**Background**

Home cooks who joint whole birds need poultry shears that cut skin, joints and small bones with one hand while the other holds the bird. The hand is often wet and greasy. The shears also cut fish, herbs and packaging, and lie in a kitchen drawer between uses. They will sell at a middle price, so cost matters, but not ahead of strength. We expect to make 200,000 a year.

**Goals**

- Reach at least 80 mm beyond the pivot, with both tips ending together.
- Open far enough to take in a joint 40 mm thick.
- At least double the hand's force on a bone, measured from the middle of the grips.
- Keep slippery skin from sliding out of the cut.
- Reopen unaided after each cut, yet need no more than 8 N at the middle of the grips to close empty.
- Stay shut in the drawer. The thumb of the hand that holds the shears must lock and release them with less than 10 N.
- Last 50,000 full strokes.

**Constraints**

- Bear a 300 N squeeze at the middle of the grips without permanent set, and a 100 N pull apart there.
- The thumb control must bear 50 N, both along its travel and pressed down.
- Shut and locked, fit a drawer compartment 270 × 80 × 30 mm.
- Weigh no more than 210 g.
- Any handle that encloses the fingers must take four together, 75 mm across and 20 mm thick.
- Withstand dishwasher cycles at 70 °C without rust or loose handles. All materials must be cleared for food contact.

The shears mate with no other equipment. Processes and suppliers are open.

## Design

**A 40 mm joint and a human hand**

I start with levers. A grip about 95 mm long that begins clear of the pivot has its middle about 95 mm from the pivot. To double the hand's force, a bone must lie within 95/2 = 47 mm. I put a notch in the front blade from 24 to 39 mm out, which gives ratios of 4.0 to 2.4. Cutting bone at mid-blade, 60 mm out, would give only 1.6.

The worst pivot load comes from a 300 N squeeze on a bone at the inner end of the notch. The bone takes 300 × 95/24 = 1,190 N and the pivot about 1,490 N.

The 40 mm joint sets the stroke. At 54° a round joint of that size touches the front edge about 52 mm from the pivot and the rear edge about 47 mm out. At 34° it would touch the front edge some 78 mm out, where the ratio is 1.2, and stick out past the tips. I take 54° and pay for it in the hand: wide open, the handles span about 123 mm from palm to fingers at the middle of the grips, against about 95 mm at the smaller stroke. That is too wide for most hands.

One handle is straight and lies in the palm; the other is a loop for four fingers. A second loop would put the whole closing force on the thumb. The loop's opening is about 83 × 23 mm.

**Two blades with the spring between them**

A spring between the handles is easy to clean, but it catches skin and string and can be knocked out. I put a torsion coil round the pivot, shut in facing ring grooves. Each groove is 2.1 mm deep, which settles the blade thickness: 3.2 mm leaves a 1.1 mm floor, where 2.5 mm would leave 0.4 mm. Inside the groove a full-thickness hub, 11.7 mm across, carries the screw.

The coil is 17-7 PH stainless flat wire, 2.1 × 0.45 mm, wound on edge in 7.4 turns and then aged at 480 °C. It is 7.4 × 0.46 + 0.45 = 3.85 mm high in a 4.2 mm chamber, so it does not push the blades apart. Wound up by 47° before the blades begin to close, it gives about 170 N mm open and 360 N mm shut, or 1.8 and 3.8 N at the hand.

Both blades are stainless 420 at 52 to 55 HRC. The front edge is hollow by about 1.5 mm and has 19 shallow teeth at 2 mm pitch, to hold skin. The rear edge is bellied. For the edges to meet at one travelling point, each inner face is ground to a bow 0.1 mm deep, from a ride 15 mm behind the pivot to past the tip. A curved washer under the pivot nut pulls with 24 N. Levered about the ride, that gives 24 × 15/110 = 3.3 N at the tips. Where the rear edge climbs out of the notch, a 7° lead-in on the notch's horn lets it ride up instead of catching.

At 200,000 a year the blades are blanked flat from strip. Holes and grooves are cut while the steel is soft. Hardening warps the blades, so faces, bow and bevels are ground afterwards. The blank carries 0.5 mm extra on the cutting edge, so that no die-cut metal is left there.

The pivot screw is cold-headed 304. Its round shank turns in the front blade and its hexagon is keyed in the rear one, so cutting cannot unscrew it. The hexagon crosses the shear plane: 1,490 N over 22.5 mm² is 66 MPa. A bought M5 lock nut sets the tension.

**Shut by the thumb**

A catch at the handle ends would hold only 360/140 = 2.6 N, but it needs the other hand. I put a latch beside the pivot, on the rear blade, where the thumb reaches it. Its nose swings behind a step on the front blade and carries 360/9.4 = 38 N. The end of the nose is an eccentric arc, offset 1.4 mm on an 11.5 mm radius. It therefore takes up stamping tolerance and stays put if friction exceeds 1.4/11.5 = 0.12. A wave washer adds drag.

The latch is 1.52 mm stainless 420, stamped, cranked over the front blade and hardened. A PP button is heat-staked to it. Its shouldered screw seats on the rear blade, so tightening it does not clamp the latch.

Two bought 2 × 4 mm spring pins in the rear blade act as stops. One runs in a groove in the front blade and ends the opening; the other parks the released latch. Closing ends when the soft grip meets the far end of the loop.

**Steel inside the loop**

The fingers pull on the bar nearest the straight handle. If the rear tang stopped at the neck, that bar would be plain PP. I run a steel finger along it and hook it round the far end; it is roughly ten times as stiff as the plastic around it. With the hand's force 25 mm beyond a 5.7 mm wide section, the stress is 300 × 25/(3.2 × 5.7²/6) = 430 MPa. At 40 mm it is about 690 MPa, well below the yield of this steel.

The loop is PP, moulded round the tang. Fixed mould pins hold the slender finger against the melt and leave two 2.5 mm holes in each face. These meet through the steel, so they drain. The straight handle is a PP core moulded round the front tang, with a TPE grip shot over it. Moulding leaves no rivets and no open joint between separate scales.

**Putting it together**

The handles are moulded on first. Then the stop pins are pressed to height, and the greased spring is seated in the rear blade. The front blade is laid on 47° over-open, picks up the other leg, is lifted onto the stop pin and turns until the pin drops into its groove. Screw, washer and nut follow: the nut is run down until the washer is flat, then backed off about 15°. The button is staked to the latch, and the latch goes on last with its washer and screw, which gets threadlocker.

**Against the brief**

- Reach: met, 95 and 96 mm, with the tips level within about 1 mm.
- 40 mm joint: missed for most hands. The blades take it in at full opening, but most hands will not span that, so in use many cooks will open the shears less. At 34° the joint sticks out past the tips, at 42° it stays inside them but the handles still span about 107 mm, and grips nearer the pivot lose force on the bone, so I must ask the buyer which comes first: the 40 mm joint or a span that most hands can reach.
- Doubled force on bone: met in the notch, 2.4 at its outer end. A 40 mm joint, gripped about 50 mm out, gets only 1.9 at the first bite, which is a miss. Grips 20 mm longer would put their middle at 105 mm, past 2 × 52 = 104, and still fit the drawer, but they widen the span, so this too waits for the buyer.
- Skin held in the cut: to be tested.
- Reopening and closing force: to be tested. I estimate 6 N to close. Play in the grooves may take 30 of the spring's 170 N mm at the open end, which leaves 140 against 70 to 95 N mm of friction. A spring of 120 N mm would close at 5.5 N but might be left with only 90, and the last few degrees would be doubtful.
- 50,000 strokes: to be tested; I estimate 60,000. The wire's peak stress is 360/(0.45 × 2.1²/6) = 1,090 MPa, or some 1,200 at the inside of the coil, and aged 17-7 PH yields at about 1,500. Life falls at roughly the fifth power of stress over strength. Stainless 301 would last 80,000 strokes at 310 N mm, but at 16% more only 80,000/1.16⁵ = 38,000; 17-7 PH is about a tenth stronger, which gives 38,000 × 1.1⁵ = 61,000.
- Locking by thumb and staying shut: to be tested; I estimate 3 to 5 N. In the drawer the spring turns the latch back with 38 × 1.4 = 53 N mm, which greasy friction at nose and washer must hold.
- 300 N squeeze: met by calculation. Of the steel that carries it, the loop's finger is the most stressed, at up to 690 MPa against a yield above 1,300.
- 100 N pull apart: met by calculation at the pin, but not yet at the latch screw or the loop. The pin sees 100 × 95/10.6 = 900 N and shears at about 1.4 kN, so a pull of some 150 N would break it. With the shears locked, the latch's nose and screw carry the pull instead: 100 × 95/9.4 = 1,010 N, plus the spring's 38 N, or 130 MPa of shear in the screw's 8 mm² neck, with some 77 MPa of tension because the latch pushes 1.4 mm above the seat. Together that is √(77² + 3 × 130²) = 240 MPa before tightening, above the 205 of annealed 304, so the screw must be work-hardened to A2-70, which yields at 450. Whether a greasy nose then stays put is to be tested. The loop's outer bar is plain PP: with the pull spread along its 85 mm between steel supports, 100 × 85/8 over about 40 mm³ is some 27 MPa, just below PP's yield of about 30. All at the middle, it could reach 53, so the bar must be thickened unless a sum with its real end fixing clears it.
- 50 N on the button: met by calculation. Along its travel the parking pin sees 50 × 21.9/5.2 = 210 N; at the locked end the nose wedges on the step with at most 50 × 21.9/1.4 = 780 N, less than the pull apart puts there. Pressed down, the latch stays below 800 MPa, even beside its hole and parking groove: 50 × 21.9 over about 1.5 mm³ is some 730, and the hardened steel yields above 1,300.
- Drawer compartment: met, about 239 × 72 × 24 mm.
- Mass: met, at an estimated 186 g. My own aim was 150 g; the thick blades and the long rear tang miss it.
- Finger room: met, 83 × 23 mm, only for four fingers in a slightly bent row; the opening is curved, and a straight bar of 75 × 20 mm would just touch, so the loop's outer bar must move outward.
- Dishwasher and food contact: missed in cleaning; rust and the handles' hold are to be tested, and clearance for food contact is still to be confirmed for every material, the grease and threadlocker included. All metal is stainless, and the blades, latch and screws are passivated. No brush reaches the spring chamber unless the shears are taken apart with an 8 mm spanner, which is the price of hiding the spring. Raw poultry juice left in there can make people ill, so the pivot nut must become one that a cook undoes by hand; how it then keeps its tension, and the spring its place, has to be worked out.
- Price: not costed.

The model below still has the old pivot nut, the loop's old outer bar, a latch screw of no set strength and the 54° stroke. The nut, bar and screw hold up its release, and so does the buyer's answer, since the stroke and the grips' length hang on it.

design.py (build123d, millimetres) builds the pieces and their assembly, and ends with product, the parts list, where each made piece names the folder of its shop programs. Its other words: bodies: what moves as one, the first standing still; joins: how the copies of a body hold; joints: a tree, each at 0 in the pose drawn; after: joints that move first; holds_by: the pair that keeps a setting, or hand, or load; stops: copies that meet at the end of a range; springs: their two ends; order: each copy with the way it comes from, and how far; show: about six seconds of the product at work; stands: false if it is held, hung or bolted down; set: formed after fitting; yearly: how many are made in a year; spec: the ratings, loads, sizes and flows of such a product.

FILE: design.py
"""Poultry shears, wide open and unlatched. Blades are drawn about the pivot, with z = 0 where they meet."""
import math
from functools import cache
from itertools import accumulate, pairwise

from build123d import *


# Blades
BLADE_T, STROKE, PIVOT_D = 3.2, 54, 6
# After hardening, each inner face is ground to a bow from the ride behind the pivot to past the tip
# The blades stand at the height they have when shut; opening, the tension washer rocks them up to 0.2 closer and keeps the edges together
BOW, RIDE, BOW_END, BOW_W = 0.1, 15, 97, 50
EDGE_STOCK, EDGE_ANGLE = 0.5, 55  # the blanked edge is ground away by a narrow, steep bevel that runs through the inner face
LAND, BEVEL_REACH, WHEEL_LEAD = 0.3, 8, 2
FRONT_EDGE = [(-89.4, 30), (-63, 19.7), (-36.8, 12.7)]
NOTCH = [(-31.5, 6.2), (-23.5, 4.9)]
HORN_RELIEF, HORN_ANGLE, HORN_HEADING, HORN_REACH = 0.2, 7, 150, 7  # a lead-in on the inner face of the notch's horn, up which the rear edge rides
FRONT_BACK = [(7, 11), (17.5, 12.7)]
KNEE, KNEE_HEADING = (20, 0.2), 212  # the hollow under the shank, which passes the released latch, and its heading at the step
STEP_X = 8.5  # the step that the latch's nose holds
STEP, HEEL = (STEP_X, -6.3), (STEP_X, -13)
FRONT_SPINE = [(-21.5, -6.7), (-48.5, 2.4), (-76.5, 17.2), (-90.7, 28.2)]
FRONT_BEVEL, FRONT_RUN_OUT = 23, (10, 40)  # degrees; radius and turn where the wheel leaves
TEETH, TOOTH_PITCH, FIRST_TOOTH, TOOTH_R, TOOTH_DEPTH, TOOTH_ANGLE = 19, 2, 14, 1.5, 0.2, 60
REAR_EDGE = [(-30, 91), (-26, 44), (-15.6, 8.3)]
REAR_LOBE = [(-12.1, -4.6), (-7.5, -10)]  # keeps the stop groove covered
REAR_SPINE = [(14, -28), (13.7, -14), (12.5, -3.5), (7.1, 13), (0.3, 29), (-10, 49.5), (-19.8, 70.5), (-28.1, 91.4)]
REAR_BEVEL, REAR_BEVEL_L, REAR_RUN_OUT = 30, 77, (8, -55)  # on the back, sharp right past the bone notch
FACET_EDGE = [(-23.4, 92), (-15, 61), (-1.9, 36)]  # the facet along the rear spine rises from this line, just outside the blade
FACET_ANGLE, FACET_DROP, FACET_RUN_OUT = 20, 2.2, (12, 50)
TIP_R, CORNER_R, STEP_R, EDGE_R = 0.7, 1.7, 1, 0.5

# Tangs
TANG_W, TANG_TAPER_X, TANG_END_X, TANG_END_W, KEY_D = 12.6, 58, 122, 5.5, 4.2
FRONT_KEYS_X = (38, 54)
REAR_TANG_LEFT = [(6, -40.3), (-0.3, -58), (-0.2, -67), (3.9, -67), (6, -60.3)]
# Both sides of the finger, which stiffens the loop's loaded bar and hooks round its far end, behind the closing stop
REAR_FINGER = ([(13, -58.8), (20.5, -60.4), (25.4, -65), (32, -75.4), (45.3, -92.5), (57, -104.4), (65.3, -112), (67.7, -118.5), (66.3, -124.3), (62.8, -127.9), (58.8, -129.6)],
               [(59.6, -133.2), (65, -131), (70.5, -125.5), (72.8, -117), (69.8, -110), (60, -100.6), (47.4, -87.2), (36.1, -71.5), (27.2, -56)])
REAR_KEY = (12.5, -49)
FINGER_HOLES, FINGER_HOLE_D = [(46.8, -90.4), (69.7, -121.9)], 1.5  # the loop's mould locates the finger by them

# Spring of flat wire wound on edge, as it sits with the blades open, and its grooves
WIRE_W, WIRE_T, COIL_R, COIL_TURNS, COIL_PITCH, LEG, COIL_START = 2.1, 0.45, 7.2, 7.4, 0.46, 6, 170
PRELOAD = 47  # degrees; it gives 170 N mm open and 360 shut
COIL_END = COIL_START - 360 * COIL_TURNS
GROOVE_R, GROOVE_W, GROOVE_DEPTH, LEG_SLOT_W, SLOT_START = 7.15, 2.6, 2.1, 2.4, 2

# Two spring pins, pressed to height in drilled holes through the rear blade: one ends the opening, the other parks the latch
PIN_D, PIN_L, PIN_WALL, PIN_SLIT, PIN_CHAMFER, PIN_TAPER = 2, 4, 0.4, 0.2, 0.5, 0.2  # ISO 8752 as fitted; 2.3 to 2.4 across when free
PIN_HEIGHT = 1.4
PIN_R, PIN_ANGLE, STOP_DEPTH, OVERTRAVEL = 10.6, 150, 1.7, 4  # about the pivot
PARK_R, PARK_ANGLE, PARK_W, PARK_DEPTH = 5.2, 220, 2.4, 0.9  # about the latch screw, in the latch's underside; the pin stands 1.5 d from the blade's edge

# Pivot: the front blade turns on the screw's shank, and its hexagon keys it to the rear one; the lock nut sets the tension
HEAD_D, HEAD_RIM, HEAD_H, SLOT_W, SLOT_DEPTH, PIVOT_SLOT_ANGLE = 13, 0.8, 3.4, 1.4, 1.8, 11
SHANK_D, SHANK_L, HEX_AF, HEX_HOLE, HEX_END, SCREW_L = 5.9, 3, 5.1, 5.2, 5.6, 13.5
PIVOT_M, PIVOT_PITCH = 5, 0.8
TENSION_BORE, TENSION_D, TENSION_T, TENSION_FREE, TENSION_GAP = 5.3, 10, 0.25, 0.7, 0.28  # curved spring washer, 24 N as fitted
NUT_AF, NUT_HEX_H, NUT_H, NUT_COLLAR_D = 8, 4.7, 6.2, 7.5  # ISO 7040 M5

# Latch, drawn about its screw with x toward the button
LATCH_AT, LATCH_ANGLE, LATCH_LOCKED, LATCH_FREE = (5, -20.6), 22, 59.5, 0
LATCH_T, LATCH_HOLE = 1.52, 5  # sheet; hole
NOSE_R, NOSE_OFFSET, NOSE_W, NOSE_CORNER = 11.5, 1.4, 4.8, 0.8  # the nose's end is an eccentric of 7 degrees, which takes up 0.3 either way
CHEEKS, CHEEK_R = [(-1.5, 5.4), (-3, -4.7)], 5
CRANK_X, CRANK_ANGLE, CRANK_RISE, CRANK_R = 4.2, 60, 9.4, (2.3, 4)
CRANK_SIDES = [(-5, 2.9), (-5, 0.7), (-4.4, 4.6), (-4, 6.8)]
PAD_AT, PAD_R = (21.8, 1.5), 6.7
LATCH_HEAD_D, LATCH_HEAD_RIM, LATCH_DOME_D, LATCH_HEAD_H = 6.6, 0.7, 5.6, 2.2
LATCH_SLOT_W, LATCH_SLOT_DEPTH, LATCH_SLOT_ANGLE = 0.8, 1.1, 84
SHOULDER_D, LATCH_M, LATCH_PITCH, RELIEF_D = 4.85, 4, 0.7, 3.2  # the shoulder seats on the blade
WAVE_BORE, WAVE_D, WAVE_T, WAVE_FREE, WAVE_GAP = 5.1, 8, 0.4, 0.77, 0.6  # curved spring washer, 47 N as fitted
BUTTON_D, BUTTON_RIM, BUTTON_H = 10.4, 1.3, 2.2
PEG_D, PEG_BORE, PEG_HOLE, STAKE_D, STAKE_H = 4, 2, 4.2, 6, 0.7  # the button's staked peg

# Straight handle: (x, half width) from the collar's face
HANDLE_AT = Vector(27.3, 7.4, BLADE_T / 2)
OVAL = 0.62  # thickness over width
COLLAR = [(0.3, 9.9), (11, 11.2), (21.3, 12.1)]
GRIP, GRIP_L, BUTT_R = [(21.3, 12.3), (64, 14.9), (113.5, 11)], 116, 9
GATE_FLAT = 2.7  # half width of the flat on the butt where the gate is trimmed
FACE_CONE = 0.4  # draft of the end faces
STEM = [(20, 9), (62, 9), (110, 6.3), (112, 3)]  # the core inside the grip
WINDOW_X, WINDOW_L, WINDOW_W = 103, 10, 5  # the grip keys through it

LOOP = [(15.8, -29.4), (21.2, -40.3), (31.9, -62), (46.2, -83.1), (55.3, -93.5), (66, -103.7), (74, -110), (76.5, -116),
        (74.4, -123.5), (67, -131.7), (57.2, -134.6), (50, -132.7), (39.7, -126.3), (27.5, -116.6), (17.5, -106.7), (9.5, -96.7),
        (2.1, -83), (-0.8, -72.5), (-2.2, -60), (-1.3, -47.5), (0.8, -39), (4, -35.3), (10.3, -29.8), (13.3, -28.2)]
RIM = [((14.5, -60.6), (15, -51.6)), ((20, -61.8), (23, -53.6)), ((24, -65.5), (28.8, -59.8)), ((28.3, -72.5), (34.2, -69)),
       ((35.2, -83), (41.3, -79)), ((53, -103.3), (58.5, -99)), ((60.2, -110), (67, -106.3)), ((64.3, -113.7), (73.2, -111.7)),
       ((66.2, -118.9), (74.9, -117.8)), ((65, -123.7), (71.7, -125)), ((61.6, -127), (65.3, -130.9)), ((56.7, -128.4), (57, -133.1)),
       ((51.2, -127.1), (49.8, -131.1)), ((41, -120.6), (38.8, -123.8)), ((28.9, -110.5), (26.4, -113.6)), ((12.2, -90), (8.5, -92.3)),
       ((7, -79.6), (3, -81.2)), ((4.7, -70.5), (0.4, -70)), ((6.1, -65.4), (1.2, -61.3)), ((9.8, -62), (6.8, -54.5))]
NECK_H = 4.5  # half the thickness
LOOP_SIDE = [(0, 0), (0.15, 2), (0.45, 3.6), (1, NECK_H)]  # (inset, height)
RIM_SECTION = [(0, 0), (0.06, 2.4), (0.22, 4.6), (0.45, 5.9), (0.7, 6.1), (0.88, 5.5), (1, NECK_H)]  # (way from opening to foot, height)
SLOPE_AT, SLOPE_HEADING, SLOPE_ANGLE = (0.3, -42.5), 39.5, 32  # the neck's sloped nose
HOLD_D, HOLD_DRAFT = 2.5, 1  # the mould's pins, which grip the finger from both faces, don't retract and leave their holes

LIFT = SCREW_L - BLADE_T


def polar(radius, angle):
    return Vector(radius, 0).rotate(Axis.Z, angle)


def heading(point):
    return math.degrees(math.atan2(point[1], point[0]))


def round_corners(sketch, radius, *points):
    fillet([sketch.vertices().sort_by_distance(p)[0] for p in points], radius)


def wheel_path(edge, radius, turn):
    """The line that a bevel rises from: it leads in at the tip, follows the edge and turns away from the blade."""
    lead = Edge.make_line(edge @ 0 - WHEEL_LEAD * (edge % 0), edge @ 0)
    return [lead, edge, JernArc(edge @ 1, edge % 1, radius, turn).edge()]


FRONT_ARC, REAR_ARC, FACET_ARC = (Edge.make_three_point_arc(*points) for points in (FRONT_EDGE, REAR_EDGE, FACET_EDGE))
FRONT_PATH = wheel_path(FRONT_ARC, *FRONT_RUN_OUT)
REAR_PATH = wheel_path(REAR_ARC.trim(0, REAR_BEVEL_L / REAR_ARC.length), *REAR_RUN_OUT)
FACET_PATH = wheel_path(FACET_ARC, *FACET_RUN_OUT)
HORN_PATH = [Edge.make_line(*(FRONT_ARC @ 1 + polar(side * HORN_REACH, HORN_HEADING) for side in (-1, 1)))]


def wedge(path, side, z, angle):
    """What the wheel takes off: it rises from z on the path toward side (1 left, -1 right), or falls if the angle is negative."""
    slope, across = math.tan(math.radians(angle)), (path[0] % 0).rotate(Axis.Z, 90 * side)
    section = [path[0] @ 0 + across * out + Vector(0, 0, z + slope * up) for out, up in ((-1, -1), (BEVEL_REACH, BEVEL_REACH), (-1, BEVEL_REACH))]
    return Solid.sweep(Face(Wire.make_polygon(section)), Wire(path))


def bow_line(up):
    """The bow of an inner face that looks up (1) or down (-1), with x toward the tip."""
    return Edge.make_three_point_arc((-RIDE, 0, 0), ((BOW_END - RIDE) / 2, 0, -up * BOW), (BOW_END, 0, 0))


def hollow(tip, up):
    """What the wheel takes off that face."""
    arc = bow_line(up)
    section = Face(Wire([arc, *Wire.make_polygon([arc @ 1, (BOW_END, 0, up), (-RIDE, 0, up), arc @ 0], close=False).edges()]))
    return Rot(Z=heading(tip)) * extrude(section, BOW_W / 2, both=True, mode=Mode.PRIVATE)


def tooth_centres():
    places = [(FIRST_TOOTH + k * TOOTH_PITCH) / FRONT_ARC.length for k in range(TEETH)]
    return [FRONT_ARC @ u + (FRONT_ARC % u).rotate(Axis.Z, 90) * (TOOTH_R - TOOTH_DEPTH) for u in places]


def leg_slot(angle, way):
    """Centre line of the slot whose outer wall a spring leg presses on."""
    root = polar(COIL_R + WIRE_W / 2 - LEG_SLOT_W / 2, angle)
    return [root + polar(s, angle + 90 * way) for s in (SLOT_START, LEG)]


def spring_seat(angle, way):
    """The ring groove and a leg's slot in an inner face."""
    with BuildSketch() as seat:
        Circle(GROOVE_R + GROOVE_W / 2)
        Circle(GROOVE_R - GROOVE_W / 2, mode=Mode.SUBTRACT)
        SlotArc(Edge.make_line(*leg_slot(angle, way)), LEG_SLOT_W)
    return seat.sketch


def stop_line(radius, pin_angle, width, travel):
    """Start, middle and end of a stop groove's centre line; its first end bears on the pin."""
    start = pin_angle + math.degrees((width - PIN_D) / 2 / radius)
    return [polar(radius, start + (travel + OVERTRAVEL) * k / 2) for k in range(3)]


STOP_LINE, PARK_LINE = stop_line(PIN_R, PIN_ANGLE, GROOVE_W, STROKE), stop_line(PARK_R, PARK_ANGLE, PARK_W, LATCH_LOCKED)
PINS = [polar(PIN_R, PIN_ANGLE), Vector(LATCH_AT) + polar(PARK_R, LATCH_ANGLE + PARK_ANGLE)]


def front_keys():
    return [(x, HANDLE_AT.Y) for x in FRONT_KEYS_X]


def front_outline():
    upper, lower = ([(x, HANDLE_AT.Y + side * w / 2) for x, w in ((HANDLE_AT.X, TANG_W), (TANG_TAPER_X, TANG_W), (TANG_END_X, TANG_END_W))] for side in (1, -1))
    edge = [(x, y + EDGE_STOCK) for x, y in FRONT_EDGE]
    with BuildSketch() as outline:
        with BuildLine():
            ThreePointArc(*edge)
            notch = ThreePointArc(edge[-1], *NOTCH)
            Spline(NOTCH[-1], *FRONT_BACK, upper[0], tangents=(notch % 1, (1, 0)))
            Polyline(*upper, *lower[::-1])
            Spline(lower[0], KNEE, STEP, tangents=((-1, 0), polar(1, KNEE_HEADING)))
            Line(STEP, HEEL)
            Spline(HEEL, *FRONT_SPINE)
            Line(FRONT_SPINE[-1], edge[0])
        make_face()
        round_corners(outline, TIP_R, edge[0], FRONT_SPINE[-1], edge[-1])
        round_corners(outline, STEP_R, STEP, HEEL)
        round_corners(outline, CORNER_R, upper[-1], lower[-1])
    return outline.sketch


def rear_outline():
    left, right = REAR_FINGER
    edge = [*((x - EDGE_STOCK, y) for x, y in REAR_EDGE[:-1]), REAR_EDGE[-1]]
    with BuildSketch() as outline:
        with BuildLine():
            ThreePointArc(*edge)
            ThreePointArc(edge[-1], *REAR_LOBE)
            Polyline(REAR_LOBE[-1], *REAR_TANG_LEFT)
            Spline(REAR_TANG_LEFT[-1], *left)
            Line(left[-1], right[0])
            Spline(*right)
            Line(right[-1], REAR_SPINE[0])
            Spline(*REAR_SPINE)
            Line(REAR_SPINE[-1], edge[0])
        make_face()
        round_corners(outline, TIP_R, edge[0], REAR_SPINE[-1])
        round_corners(outline, CORNER_R, left[-1], right[0], REAR_LOBE[-1], *REAR_TANG_LEFT, REAR_SPINE[0])
    return outline.sketch


@cache
def make_front_blade():
    with BuildPart() as blade:
        with BuildSketch():
            add(front_outline())
            Circle(PIVOT_D / 2, mode=Mode.SUBTRACT)
            with Locations(*front_keys()):
                Circle(KEY_D / 2, mode=Mode.SUBTRACT)
        extrude(amount=BLADE_T)
        extrude(spring_seat(COIL_END, -1), GROOVE_DEPTH, dir=(0, 0, 1), mode=Mode.SUBTRACT)
        with BuildSketch():
            SlotArc(Edge.make_three_point_arc(*STOP_LINE), GROOVE_W)
        extrude(amount=STOP_DEPTH, mode=Mode.SUBTRACT)
        add(wedge(FRONT_PATH, -1, LAND, FRONT_BEVEL), mode=Mode.SUBTRACT)
        add(wedge(FRONT_PATH, -1, 0, EDGE_ANGLE), mode=Mode.SUBTRACT)
        add(wedge(HORN_PATH, 1, BOW + HORN_RELIEF, -HORN_ANGLE), mode=Mode.SUBTRACT)
        with Locations(*tooth_centres()):
            Cone(TOOTH_R, TOOTH_R + 1 / math.tan(math.radians(TOOTH_ANGLE)), 1, align=(Align.CENTER, Align.CENTER, Align.MIN), mode=Mode.SUBTRACT)
        add(hollow(FRONT_EDGE[0], -1), mode=Mode.SUBTRACT)
    return blade.part


@cache
def make_rear_blade():
    with BuildPart() as blade:
        with BuildSketch():
            add(rear_outline())
            RegularPolygon(HEX_HOLE / 2, 6, major_radius=False, rotation=PIVOT_SLOT_ANGLE, mode=Mode.SUBTRACT)
            with Locations(REAR_KEY):
                Circle(KEY_D / 2, mode=Mode.SUBTRACT)
        extrude(amount=BLADE_T, dir=(0, 0, -1))
        extrude(spring_seat(COIL_START, 1), GROOVE_DEPTH, dir=(0, 0, -1), mode=Mode.SUBTRACT)
        with Locations(*PINS):
            Hole(PIN_D / 2)
        with Locations(*FINGER_HOLES):
            Hole(FINGER_HOLE_D / 2)
        with Locations(LATCH_AT):
            Hole(LATCH_M / 2)
        add(wedge(REAR_PATH, 1, -LAND, -REAR_BEVEL), mode=Mode.SUBTRACT)
        add(wedge(REAR_PATH, 1, 0, -EDGE_ANGLE), mode=Mode.SUBTRACT)
        add(wedge(FACET_PATH, -1, -FACET_DROP, FACET_ANGLE), mode=Mode.SUBTRACT)
        add(hollow(REAR_EDGE[0], 1), mode=Mode.SUBTRACT)
    return blade.part


def oval(profile):
    """The profile turned about x and flattened to the handle's oval."""
    return scale(Solid.revolve(profile.face(), 360, Axis.X).rotate(Axis.X, 90), (1, 1, OVAL), about=(0, 0, 0), mode=Mode.PRIVATE)


def handle_profiles():
    """Half profiles of the collar, the core's stem and the grip; their end faces are coned for draft."""
    seam = (COLLAR[-1][0] + FACE_CONE, 0)
    with BuildSketch() as collar:
        with BuildLine():
            ThreePointArc(*COLLAR)
            Polyline(COLLAR[-1], seam, (0, 0), COLLAR[0])
        make_face()
        round_corners(collar, EDGE_R, COLLAR[0], COLLAR[-1])
    with BuildSketch() as stem:
        Polygon((STEM[0][0], 0), (STEM[-1][0] + FACE_CONE / 4, 0), *STEM[::-1], align=None)
        round_corners(stem, CORNER_R, STEM[-2])
    with BuildSketch() as grip:
        with BuildLine():
            ThreePointArc(*GRIP)
            TangentArc((GRIP_L, GATE_FLAT), GRIP[-1], tangent=(0, 1))
            Polyline((GRIP_L, GATE_FLAT), (GRIP_L, 0), seam, COLLAR[-1], GRIP[0])
        make_face()
        round_corners(grip, BUTT_R, GRIP[-1])
    return collar.sketch, stem.sketch, grip.sketch


def window():
    with BuildPart() as opening:
        with BuildSketch():
            with Locations((WINDOW_X, 0)):
                RectangleRounded(WINDOW_L, WINDOW_W, STEP_R)
        extrude(amount=STEM[0][1] * OVAL, both=True, taper=-1)
    return opening.part


def core_body():
    collar, stem, _ = handle_profiles()
    with BuildPart() as body:
        add(oval(collar + stem))
        add(window(), mode=Mode.SUBTRACT)
    return body.part


def make_handle_core():
    with BuildPart() as core:
        add(core_body())
        add(Pos(-HANDLE_AT) * make_front_blade(), mode=Mode.SUBTRACT)
    return core.part


def make_soft_grip():
    _, stem, outside = handle_profiles()
    with BuildPart() as grip:
        add(oval(outside - stem))
        add(window())
    return grip.part


def rings(point_at, count, section):
    """Closed curves for a loft, from the section's end on the underside to its end on the top: point_at(k, size) is the k-th point at that size of the section."""
    first = [point_at(k % count, 0) for k in range(count + 1)]
    steps = [0, *accumulate((b - a).length for a, b in pairwise(first))]
    levels = [(size, -z) for size, z in section[:0:-1]] + section
    return [Wire([Edge.make_spline([point_at(k, size) + (0, 0, z) for k in range(count)], periodic=True, parameters=steps)]) for size, z in levels]


@cache
def loop_body():
    outline = Edge.make_spline([Vector(p) for p in LOOP], periodic=True)
    inward = [outline.tangent_at(Vector(p)).rotate(Axis.Z, -90) for p in LOOP]
    side = rings(lambda k, inset: Vector(LOOP[k]) + inward[k] * inset, len(LOOP), LOOP_SIDE)
    rim = rings(lambda k, way: Vector(RIM[k][0]) * (1 - way) + Vector(RIM[k][1]) * way, len(RIM), RIM_SECTION)
    faces = [*Shell.make_loft(side).faces(), *Shell.make_loft(rim).faces(), *(Face(side[k], [rim[k]]) for k in (0, -1))]
    with BuildPart() as body:
        add(Solid(Shell(faces)))
        for up, keep in ((1, Keep.BOTTOM), (-1, Keep.TOP)):
            split(bisect_by=Plane(Pos(*SLOPE_AT, up * NECK_H) * Rot(Z=SLOPE_HEADING) * Rot(X=-up * SLOPE_ANGLE)), keep=keep)
        for face in (Plane.XY.offset(BLADE_T / 2), Plane.XY.offset(-BLADE_T / 2)):
            with BuildSketch(face):
                with Locations(*FINGER_HOLES):
                    Circle(HOLD_D / 2)
            extrude(amount=2 * NECK_H, dir=face.origin.normalized(), taper=-HOLD_DRAFT, mode=Mode.SUBTRACT)
        with Locations(*FINGER_HOLES):
            Hole(FINGER_HOLE_D / 2)
    return body.part

def make_loop_handle():
    outside, blade = loop_body(), make_rear_blade()
    with BuildPart() as loop:
        add(outside)
        add(Pos(Z=BLADE_T / 2) * blade, mode=Mode.SUBTRACT)
    return loop.part


def crank_line():
    """The middle of the latch's sheet through its crank, seen from the side: bend, ramp, bend."""
    low, high = (r + LATCH_T / 2 for r in CRANK_R)
    turn = math.radians(CRANK_ANGLE)
    ramp = (CRANK_RISE - (low + high) * (1 - math.cos(turn))) / math.sin(turn)
    with BuildLine(Plane.XZ) as line:
        first = JernArc((CRANK_X, LATCH_T / 2), (1, 0), low, CRANK_ANGLE)
        slope = PolarLine(first @ 1, ramp, CRANK_ANGLE)
        JernArc(slope @ 1, slope % 1, high, -CRANK_ANGLE)
    return line.wire().order_edges()

def latch_foot():
    nose = [(-math.sqrt(NOSE_R**2 - (y + NOSE_OFFSET)**2), y) for y in (NOSE_W / 2, 0, -NOSE_W / 2)]
    with BuildSketch() as foot:
        with BuildLine():
            ThreePointArc(*nose)
            Polyline(nose[-1], CHEEKS[1], *[(CRANK_X, y) for y in CRANK_SIDES[0]], CHEEKS[0], nose[0])
        make_face()
        round_corners(foot, NOSE_CORNER, nose[0], nose[-1])
        round_corners(foot, CHEEK_R, *CHEEKS)
    return foot.sketch


def latch_arm():
    root, pad = [((crank_line()[-1] @ 1).X, y) for y in CRANK_SIDES[-1]], Vector(PAD_AT)
    touches = [pad + polar(PAD_R, math.degrees(math.atan2((p - pad).Y, (p - pad).X) + side * math.acos(PAD_R / (p - pad).length)))
               for p, side in zip(map(Vector, root), (1, -1))]
    with BuildSketch() as arm:
        with BuildLine():
            Polyline(touches[1], root[1], root[0], touches[0])
            ThreePointArc(touches[0], pad + (PAD_R, 0), touches[1])
        make_face()
    return arm.sketch


def make_latch():
    def section(edge, at, sides):
        across = (edge % at).cross(Vector(0, LATCH_T / 2, 0))
        return Face(Wire.make_polygon([edge @ at + across * up + (0, sides[k], 0) for k, up in ((0, 1), (1, 1), (1, -1), (0, -1))]))

    crank, foot, arm = crank_line(), latch_foot(), latch_arm()
    with BuildPart() as latch:
        extrude(foot, LATCH_T, dir=(0, 0, 1))
        for edge, (start, end) in zip(crank, pairwise(CRANK_SIDES)):
            sweep([section(edge, 0, start), section(edge, 1, end)], edge, multisection=True)
        extrude(Pos(Z=CRANK_RISE) * arm, LATCH_T, dir=(0, 0, 1))
        Hole(LATCH_HOLE / 2)
        with Locations(PAD_AT):
            Hole(PEG_HOLE / 2)
        with BuildSketch():
            SlotArc(Edge.make_three_point_arc(*PARK_LINE), PARK_W)
        extrude(amount=PARK_DEPTH, mode=Mode.SUBTRACT)
    return latch.part


def blank_r(d, pitch):
    """Radius of the blank that a thread is rolled on."""
    return (d - 0.65 * pitch) / 2


def thread_profile(d, neck_r, neck_l, shoulder, tip):
    """From a screw's shoulder to its tip: a plain neck, then the thread."""
    return [(neck_r, -shoulder), (neck_r, -shoulder - neck_l), (d / 2, -shoulder - neck_l), (d / 2, -tip), (0, -tip)]


def dome(radius, rim, top):
    return Edge.make_tangent_arc((0, top), (1, 0), (radius, rim))


def slotted_screw(head, crown, below, slot_w, slot_z):
    """A slotted screw along z, with the face that bears at z = 0."""
    with BuildPart() as screw:
        with BuildSketch(Plane.XZ):
            with BuildLine():
                add(crown)
                Polyline(crown @ 1, *head, *below, crown @ 0)
            make_face()
        revolve()
        with Locations((0, 0, slot_z)):
            Box(2 * HEAD_D, slot_w, HEAD_H, align=(Align.CENTER, Align.CENTER, Align.MIN), mode=Mode.SUBTRACT)
    return screw.part


PIVOT_CROWN = dome(HEAD_D / 2, HEAD_RIM, HEAD_H)
PIVOT_HEAD = [(HEAD_D / 2, 0), (SHANK_D / 2, 0), (SHANK_D / 2, -SHANK_L)]
LATCH_CROWN = dome(LATCH_DOME_D / 2, LATCH_HEAD_RIM, LATCH_HEAD_H)
SHOULDER_L = WAVE_GAP + LATCH_T
LATCH_SCREW_L = SHOULDER_L + BLADE_T
LATCH_HEAD = [(LATCH_HEAD_D / 2, LATCH_HEAD_RIM), (LATCH_HEAD_D / 2, 0), (SHOULDER_D / 2, 0), (SHOULDER_D / 2, -SHOULDER_L)]


def make_pivot_screw():
    thread = thread_profile(PIVOT_M, blank_r(PIVOT_M, PIVOT_PITCH), HEX_END + PIVOT_PITCH - SHANK_L, SHANK_L, SCREW_L)
    turned = slotted_screw(PIVOT_HEAD, PIVOT_CROWN, thread, SLOT_W, HEAD_H - SLOT_DEPTH)
    with BuildPart() as screw:
        add(turned)
        with BuildSketch():
            RegularPolygon(HEX_AF / 2, 6, major_radius=False)
        extrude(amount=-HEX_END)
    return screw.part


def make_latch_screw():
    thread = thread_profile(LATCH_M, RELIEF_D / 2, LATCH_PITCH, SHOULDER_L, LATCH_SCREW_L)
    return slotted_screw(LATCH_HEAD, LATCH_CROWN, thread, LATCH_SLOT_W, LATCH_HEAD_H - LATCH_SLOT_DEPTH)


def make_thumb_button(staked=True):
    with BuildPart() as button:
        with BuildSketch(Plane.XZ) as cap:
            with BuildLine():
                add(dome(BUTTON_D / 2, BUTTON_RIM, BUTTON_H))
                Polyline((BUTTON_D / 2, BUTTON_RIM), (BUTTON_D / 2, 0), (0, 0), (0, BUTTON_H))
            make_face()
            round_corners(cap, EDGE_R, (BUTTON_D / 2, BUTTON_RIM))
        revolve()
        tail_d, tail_h = (STAKE_D, STAKE_H) if staked else (PEG_D, STAKE_H * (STAKE_D**2 - PEG_BORE**2) / (PEG_D**2 - PEG_BORE**2))
        with BuildSketch():
            Circle(PEG_D / 2)
        extrude(amount=-LATCH_T)
        with BuildSketch(Plane.XY.offset(-LATCH_T)):
            Circle(tail_d / 2)
        extrude(amount=-tail_h)
        Cylinder(PEG_BORE / 2, LATCH_T + tail_h, align=(Align.CENTER, Align.CENTER, Align.MAX), mode=Mode.SUBTRACT)
    return button.part


def spring_line():
    """Left-hand coil with a tangent leg at each end; closing winds it tighter."""
    height = COIL_TURNS * COIL_PITCH
    coil = Edge.make_helix(COIL_PITCH, height, COIL_R, center=(0, 0, -height / 2), lefthand=True).rotate(Axis.Z, COIL_START)
    return [Edge.make_line(coil @ 0 + polar(LEG, COIL_START + 90), coil @ 0), coil, Edge.make_line(coil @ 1, coil @ 1 + polar(LEG, COIL_END - 90))]


def make_spring():
    first, coil, last = spring_line()
    with BuildPart() as spring:
        for edge, angle in ((first, COIL_START), (coil, COIL_START), (last, COIL_END)):
            with BuildSketch(Plane(edge @ 0, x_dir=polar(1, angle), z_dir=polar(1, angle - 90))):
                Rectangle(WIRE_W, WIRE_T)
            sweep(path=edge, is_frenet=True)
    return spring.part


def curved_washer(bore, outside, thickness, height):
    """A curved spring washer, pressed down to the height at which it sits."""
    with BuildPart() as washer:
        with BuildSketch(Plane.XZ):
            with BuildLine():
                arcs = [ThreePointArc((-outside / 2, z), (0, z + height - thickness), (outside / 2, z)) for z in (0, thickness)]
                for end in (0, 1):
                    Line(arcs[0] @ end, arcs[1] @ end)
            make_face()
        extrude(amount=outside, both=True)
        Cylinder(outside / 2 - 0.01, outside, mode=Mode.INTERSECT)
        Hole(bore / 2)
    return washer.part


def make_wave_washer():
    return curved_washer(WAVE_BORE, WAVE_D, WAVE_T, WAVE_GAP)


def make_tension_washer():
    return curved_washer(TENSION_BORE, TENSION_D, TENSION_T, TENSION_GAP)


def make_pivot_nut():
    with BuildPart() as nut:
        with BuildSketch():
            RegularPolygon(NUT_AF / 2, 6, major_radius=False)
        extrude(amount=NUT_HEX_H)
        with BuildSketch():
            Circle(NUT_COLLAR_D / 2)
        extrude(amount=NUT_H)
        chamfer(nut.edges().sort_by(Axis.Z)[-1], EDGE_R)
        Hole(PIVOT_M / 2)
    return nut.part


def make_stop_pin():
    with BuildPart() as pin:
        Cylinder(PIN_D / 2, PIN_L, align=(Align.CENTER, Align.CENTER, Align.MAX))
        chamfer(pin.edges().filter_by(GeomType.CIRCLE), PIN_CHAMFER, PIN_TAPER, reference=pin.faces().filter_by(GeomType.CYLINDER)[0])
        Hole(PIN_D / 2 - PIN_WALL)
        Box(PIN_D, PIN_SLIT, PIN_L, align=(Align.MIN, Align.CENTER, Align.MAX), mode=Mode.SUBTRACT)
    return pin.part


PIVOT = Pos(Z=LIFT)
SEAT = PIVOT * Pos(LATCH_AT)
LATCH = SEAT * Pos(Z=WAVE_GAP) * Rot(Z=LATCH_ANGLE)

if __name__ == "__main__":
    assembly = Compound(children=[
        PIVOT * make_rear_blade(),  # Rear blade-1
        PIVOT * Pos(Z=-BLADE_T / 2) * make_loop_handle(),  # Loop handle-1
        *[PIVOT * Pos(at) * Pos(Z=PIN_HEIGHT) * make_stop_pin() for at in PINS],  # Stop pin
        PIVOT * make_spring(),  # Spring-1
        PIVOT * make_front_blade(),  # Front blade-1
        PIVOT * Pos(HANDLE_AT) * make_handle_core(),  # Handle core-1
        PIVOT * Pos(HANDLE_AT) * make_soft_grip(),  # Soft grip-1
        PIVOT * Pos(Z=BLADE_T) * Rot(Z=PIVOT_SLOT_ANGLE) * make_pivot_screw(),  # Pivot screw-1
        PIVOT * Pos(Z=-BLADE_T) * Rot(X=180) * make_tension_washer(),  # Tension washer-1
        PIVOT * Pos(Z=-BLADE_T - TENSION_GAP) * Rot(X=180) * make_pivot_nut(),  # Pivot nut-1
        SEAT * make_wave_washer(),  # Wave washer-1
        LATCH * make_latch(),  # Latch-1
        LATCH * Pos(*PAD_AT, CRANK_RISE + LATCH_T) * make_thumb_button(),  # Thumb button-1
        SEAT * Pos(Z=SHOULDER_L) * Rot(Z=LATCH_SLOT_ANGLE) * make_latch_screw(),  # Latch screw-1
    ])

UP, DOWN = [0, 0, 1], [0, 0, -1]
REAR_TIP, FRONT_TIP = (list(spring_line()[end] @ -end + (0, 0, LIFT)) for end in (0, -1))
product = {
    "name": "Poultry shears",
    "yearly": 200000,
    "pieces": {
        "Front blade": {"folder": "front_blade", "material": "stainless steel 420", "finish": "brushed stainless steel"},
        "Rear blade": {"folder": "rear_blade", "material": "stainless steel 420", "finish": "brushed stainless steel",
                       "threads": [{"male": False, "d": LATCH_M, "pitch": LATCH_PITCH, "from": [*LATCH_AT, 0], "to": [*LATCH_AT, -BLADE_T]}]},
        "Handle core": {"folder": "handle_core", "material": "PP", "finish": "black plastic"},
        "Soft grip": {"folder": "soft_grip", "material": "TPE", "finish": "black rubber"},
        "Loop handle": {"folder": "loop_handle", "material": "PP", "finish": "black plastic"},
        "Spring": {"folder": "spring", "material": "stainless spring steel 17-7 PH", "finish": "stainless steel"},
        "Pivot screw": {"folder": "pivot_screw", "material": "stainless steel 304", "finish": "polished stainless steel",
                        "threads": [{"male": True, "d": PIVOT_M, "pitch": PIVOT_PITCH, "from": [0, 0, -HEX_END - PIVOT_PITCH], "to": [0, 0, -SCREW_L]}]},
        "Latch": {"folder": "latch", "material": "stainless steel 420", "finish": "polished stainless steel"},
        "Latch screw": {"folder": "latch_screw", "material": "stainless steel 304", "finish": "polished stainless steel",
                        "threads": [{"male": True, "d": LATCH_M, "pitch": LATCH_PITCH, "from": [0, 0, -SHOULDER_L - LATCH_PITCH], "to": [0, 0, -LATCH_SCREW_L]}]},
        "Thumb button": {"folder": "thumb_button", "material": "PP", "finish": "black plastic", "set": True},
        "Pivot nut": {"bought": "ISO7040 M5", "material": "stainless steel 304", "finish": "stainless steel"},
        "Tension washer": {"bought": f"curved spring washer {TENSION_BORE} x {TENSION_D} x {TENSION_T}, {TENSION_FREE} high free",
                           "material": "stainless spring steel 301", "finish": "stainless steel"},
        "Wave washer": {"bought": f"curved spring washer {WAVE_BORE} x {WAVE_D} x {WAVE_T}, {WAVE_FREE} high free",
                        "material": "stainless spring steel 301", "finish": "stainless steel"},
        "Stop pin": {"bought": f"slotted spring pin ISO 8752 {PIN_D} x {PIN_L}", "material": "stainless steel 420", "finish": "stainless steel"},
    },
    "bodies": {
        "rear lever": ["Rear blade-1", "Loop handle-1", "Stop pin-1", "Stop pin-2", "Pivot screw-1", "Tension washer-1", "Pivot nut-1", "Wave washer-1", "Latch screw-1"],
        "front lever": ["Front blade-1", "Handle core-1", "Soft grip-1"],
        "latch": ["Latch-1", "Thumb button-1"],
    },
    "joins": [["Loop handle-1", "Rear blade-1", "overmould"], ["Handle core-1", "Front blade-1", "overmould"], ["Soft grip-1", "Handle core-1", "overmould"],
              ["Stop pin-1", "Rear blade-1", "press"], ["Stop pin-2", "Rear blade-1", "press"], ["Thumb button-1", "Latch-1", "stake"],
              ["Latch screw-1", "Rear blade-1", "glue"]],  # threadlocker in the thread
    "joints": [
        {"name": "squeeze", "type": "hinge", "on": "rear lever", "moves": "front lever", "at": [0, 0, LIFT], "axis": DOWN, "range": [0, STROKE],
         "holds_by": ["Latch-1", "Front blade-1"]},  # only when shut and latched; otherwise the spring opens it
        {"name": "lock", "type": "hinge", "on": "rear lever", "moves": "latch", "at": [*LATCH_AT, LIFT], "axis": DOWN, "range": [LATCH_FREE, LATCH_LOCKED],
         "after": {"squeeze": STROKE}, "holds_by": ["Wave washer-1", "Latch-1"]},
    ],
    "stops": [{"joint": "squeeze", "at": 0, "between": ["Front blade-1", "Stop pin-1"]},
              {"joint": "squeeze", "at": STROKE, "between": ["Soft grip-1", "Loop handle-1"]},
              {"joint": "lock", "at": LATCH_FREE, "between": ["Latch-1", "Stop pin-2"]},
              {"joint": "lock", "at": LATCH_LOCKED, "between": ["Latch-1", "Front blade-1"]}],  # the nose wedges on the step, within 14 degrees of this
    "springs": [{"copy": "Spring-1", "from": ["rear lever", REAR_TIP], "to": ["front lever", FRONT_TIP]}],
    # Loop handle, handle core and soft grip are moulded in place, not slid on as listed
    "order": [
        {"put": ["Rear blade-1"]},
        {"put": ["Loop handle-1"], "from": [0.5, -0.87, 0], "travel": 90},
        {"put": ["Stop pin-1", "Stop pin-2"], "from": UP, "travel": 10},
        {"put": ["Spring-1"], "from": UP, "travel": 10},
        {"group": "front half", "steps": [{"put": ["Front blade-1"]}, {"put": ["Handle core-1"], "from": [1, 0, 0], "travel": 80},
                                          {"put": ["Soft grip-1"], "from": [1, 0, 0], "travel": 100}]},
        {"put": ["@front half"], "from": UP, "travel": 30},  # laid on over-open, it picks up the spring's leg and rides on the pin until that drops into its groove
        {"put": ["Pivot screw-1"], "from": UP, "travel": 25},
        {"put": ["Tension washer-1"], "from": DOWN, "travel": 15},
        {"put": ["Pivot nut-1"], "from": DOWN, "travel": 15},
        {"put": ["Wave washer-1"], "from": UP, "travel": 15},
        {"group": "thumb latch", "steps": [{"put": ["Latch-1"]}, {"put": ["Thumb button-1"], "from": UP, "travel": 10}]},
        {"put": ["@thumb latch"], "from": UP, "travel": 20},
        {"put": ["Latch screw-1"], "from": UP, "travel": 20},
    ],
    "show": [{"move": {"squeeze": STROKE}, "seconds": 0.9}, {"move": {"squeeze": 0}, "seconds": 0.6}, {"move": {"squeeze": STROKE}, "seconds": 0.9},
             {"move": {"lock": LATCH_LOCKED}, "seconds": 1.2}, {"move": {"lock": 0}, "seconds": 1.2}, {"move": {"squeeze": 0}, "seconds": 0.8}],
    "stands": False,  # held in the hand
    "spec": {"grams": 150,
             "loads": [{"joint": "squeeze", "newtons": 300}, {"joint": "lock", "newtons": 50}, {"on": "Thumb button-1", "newtons": 50, "way": DOWN}]},
}
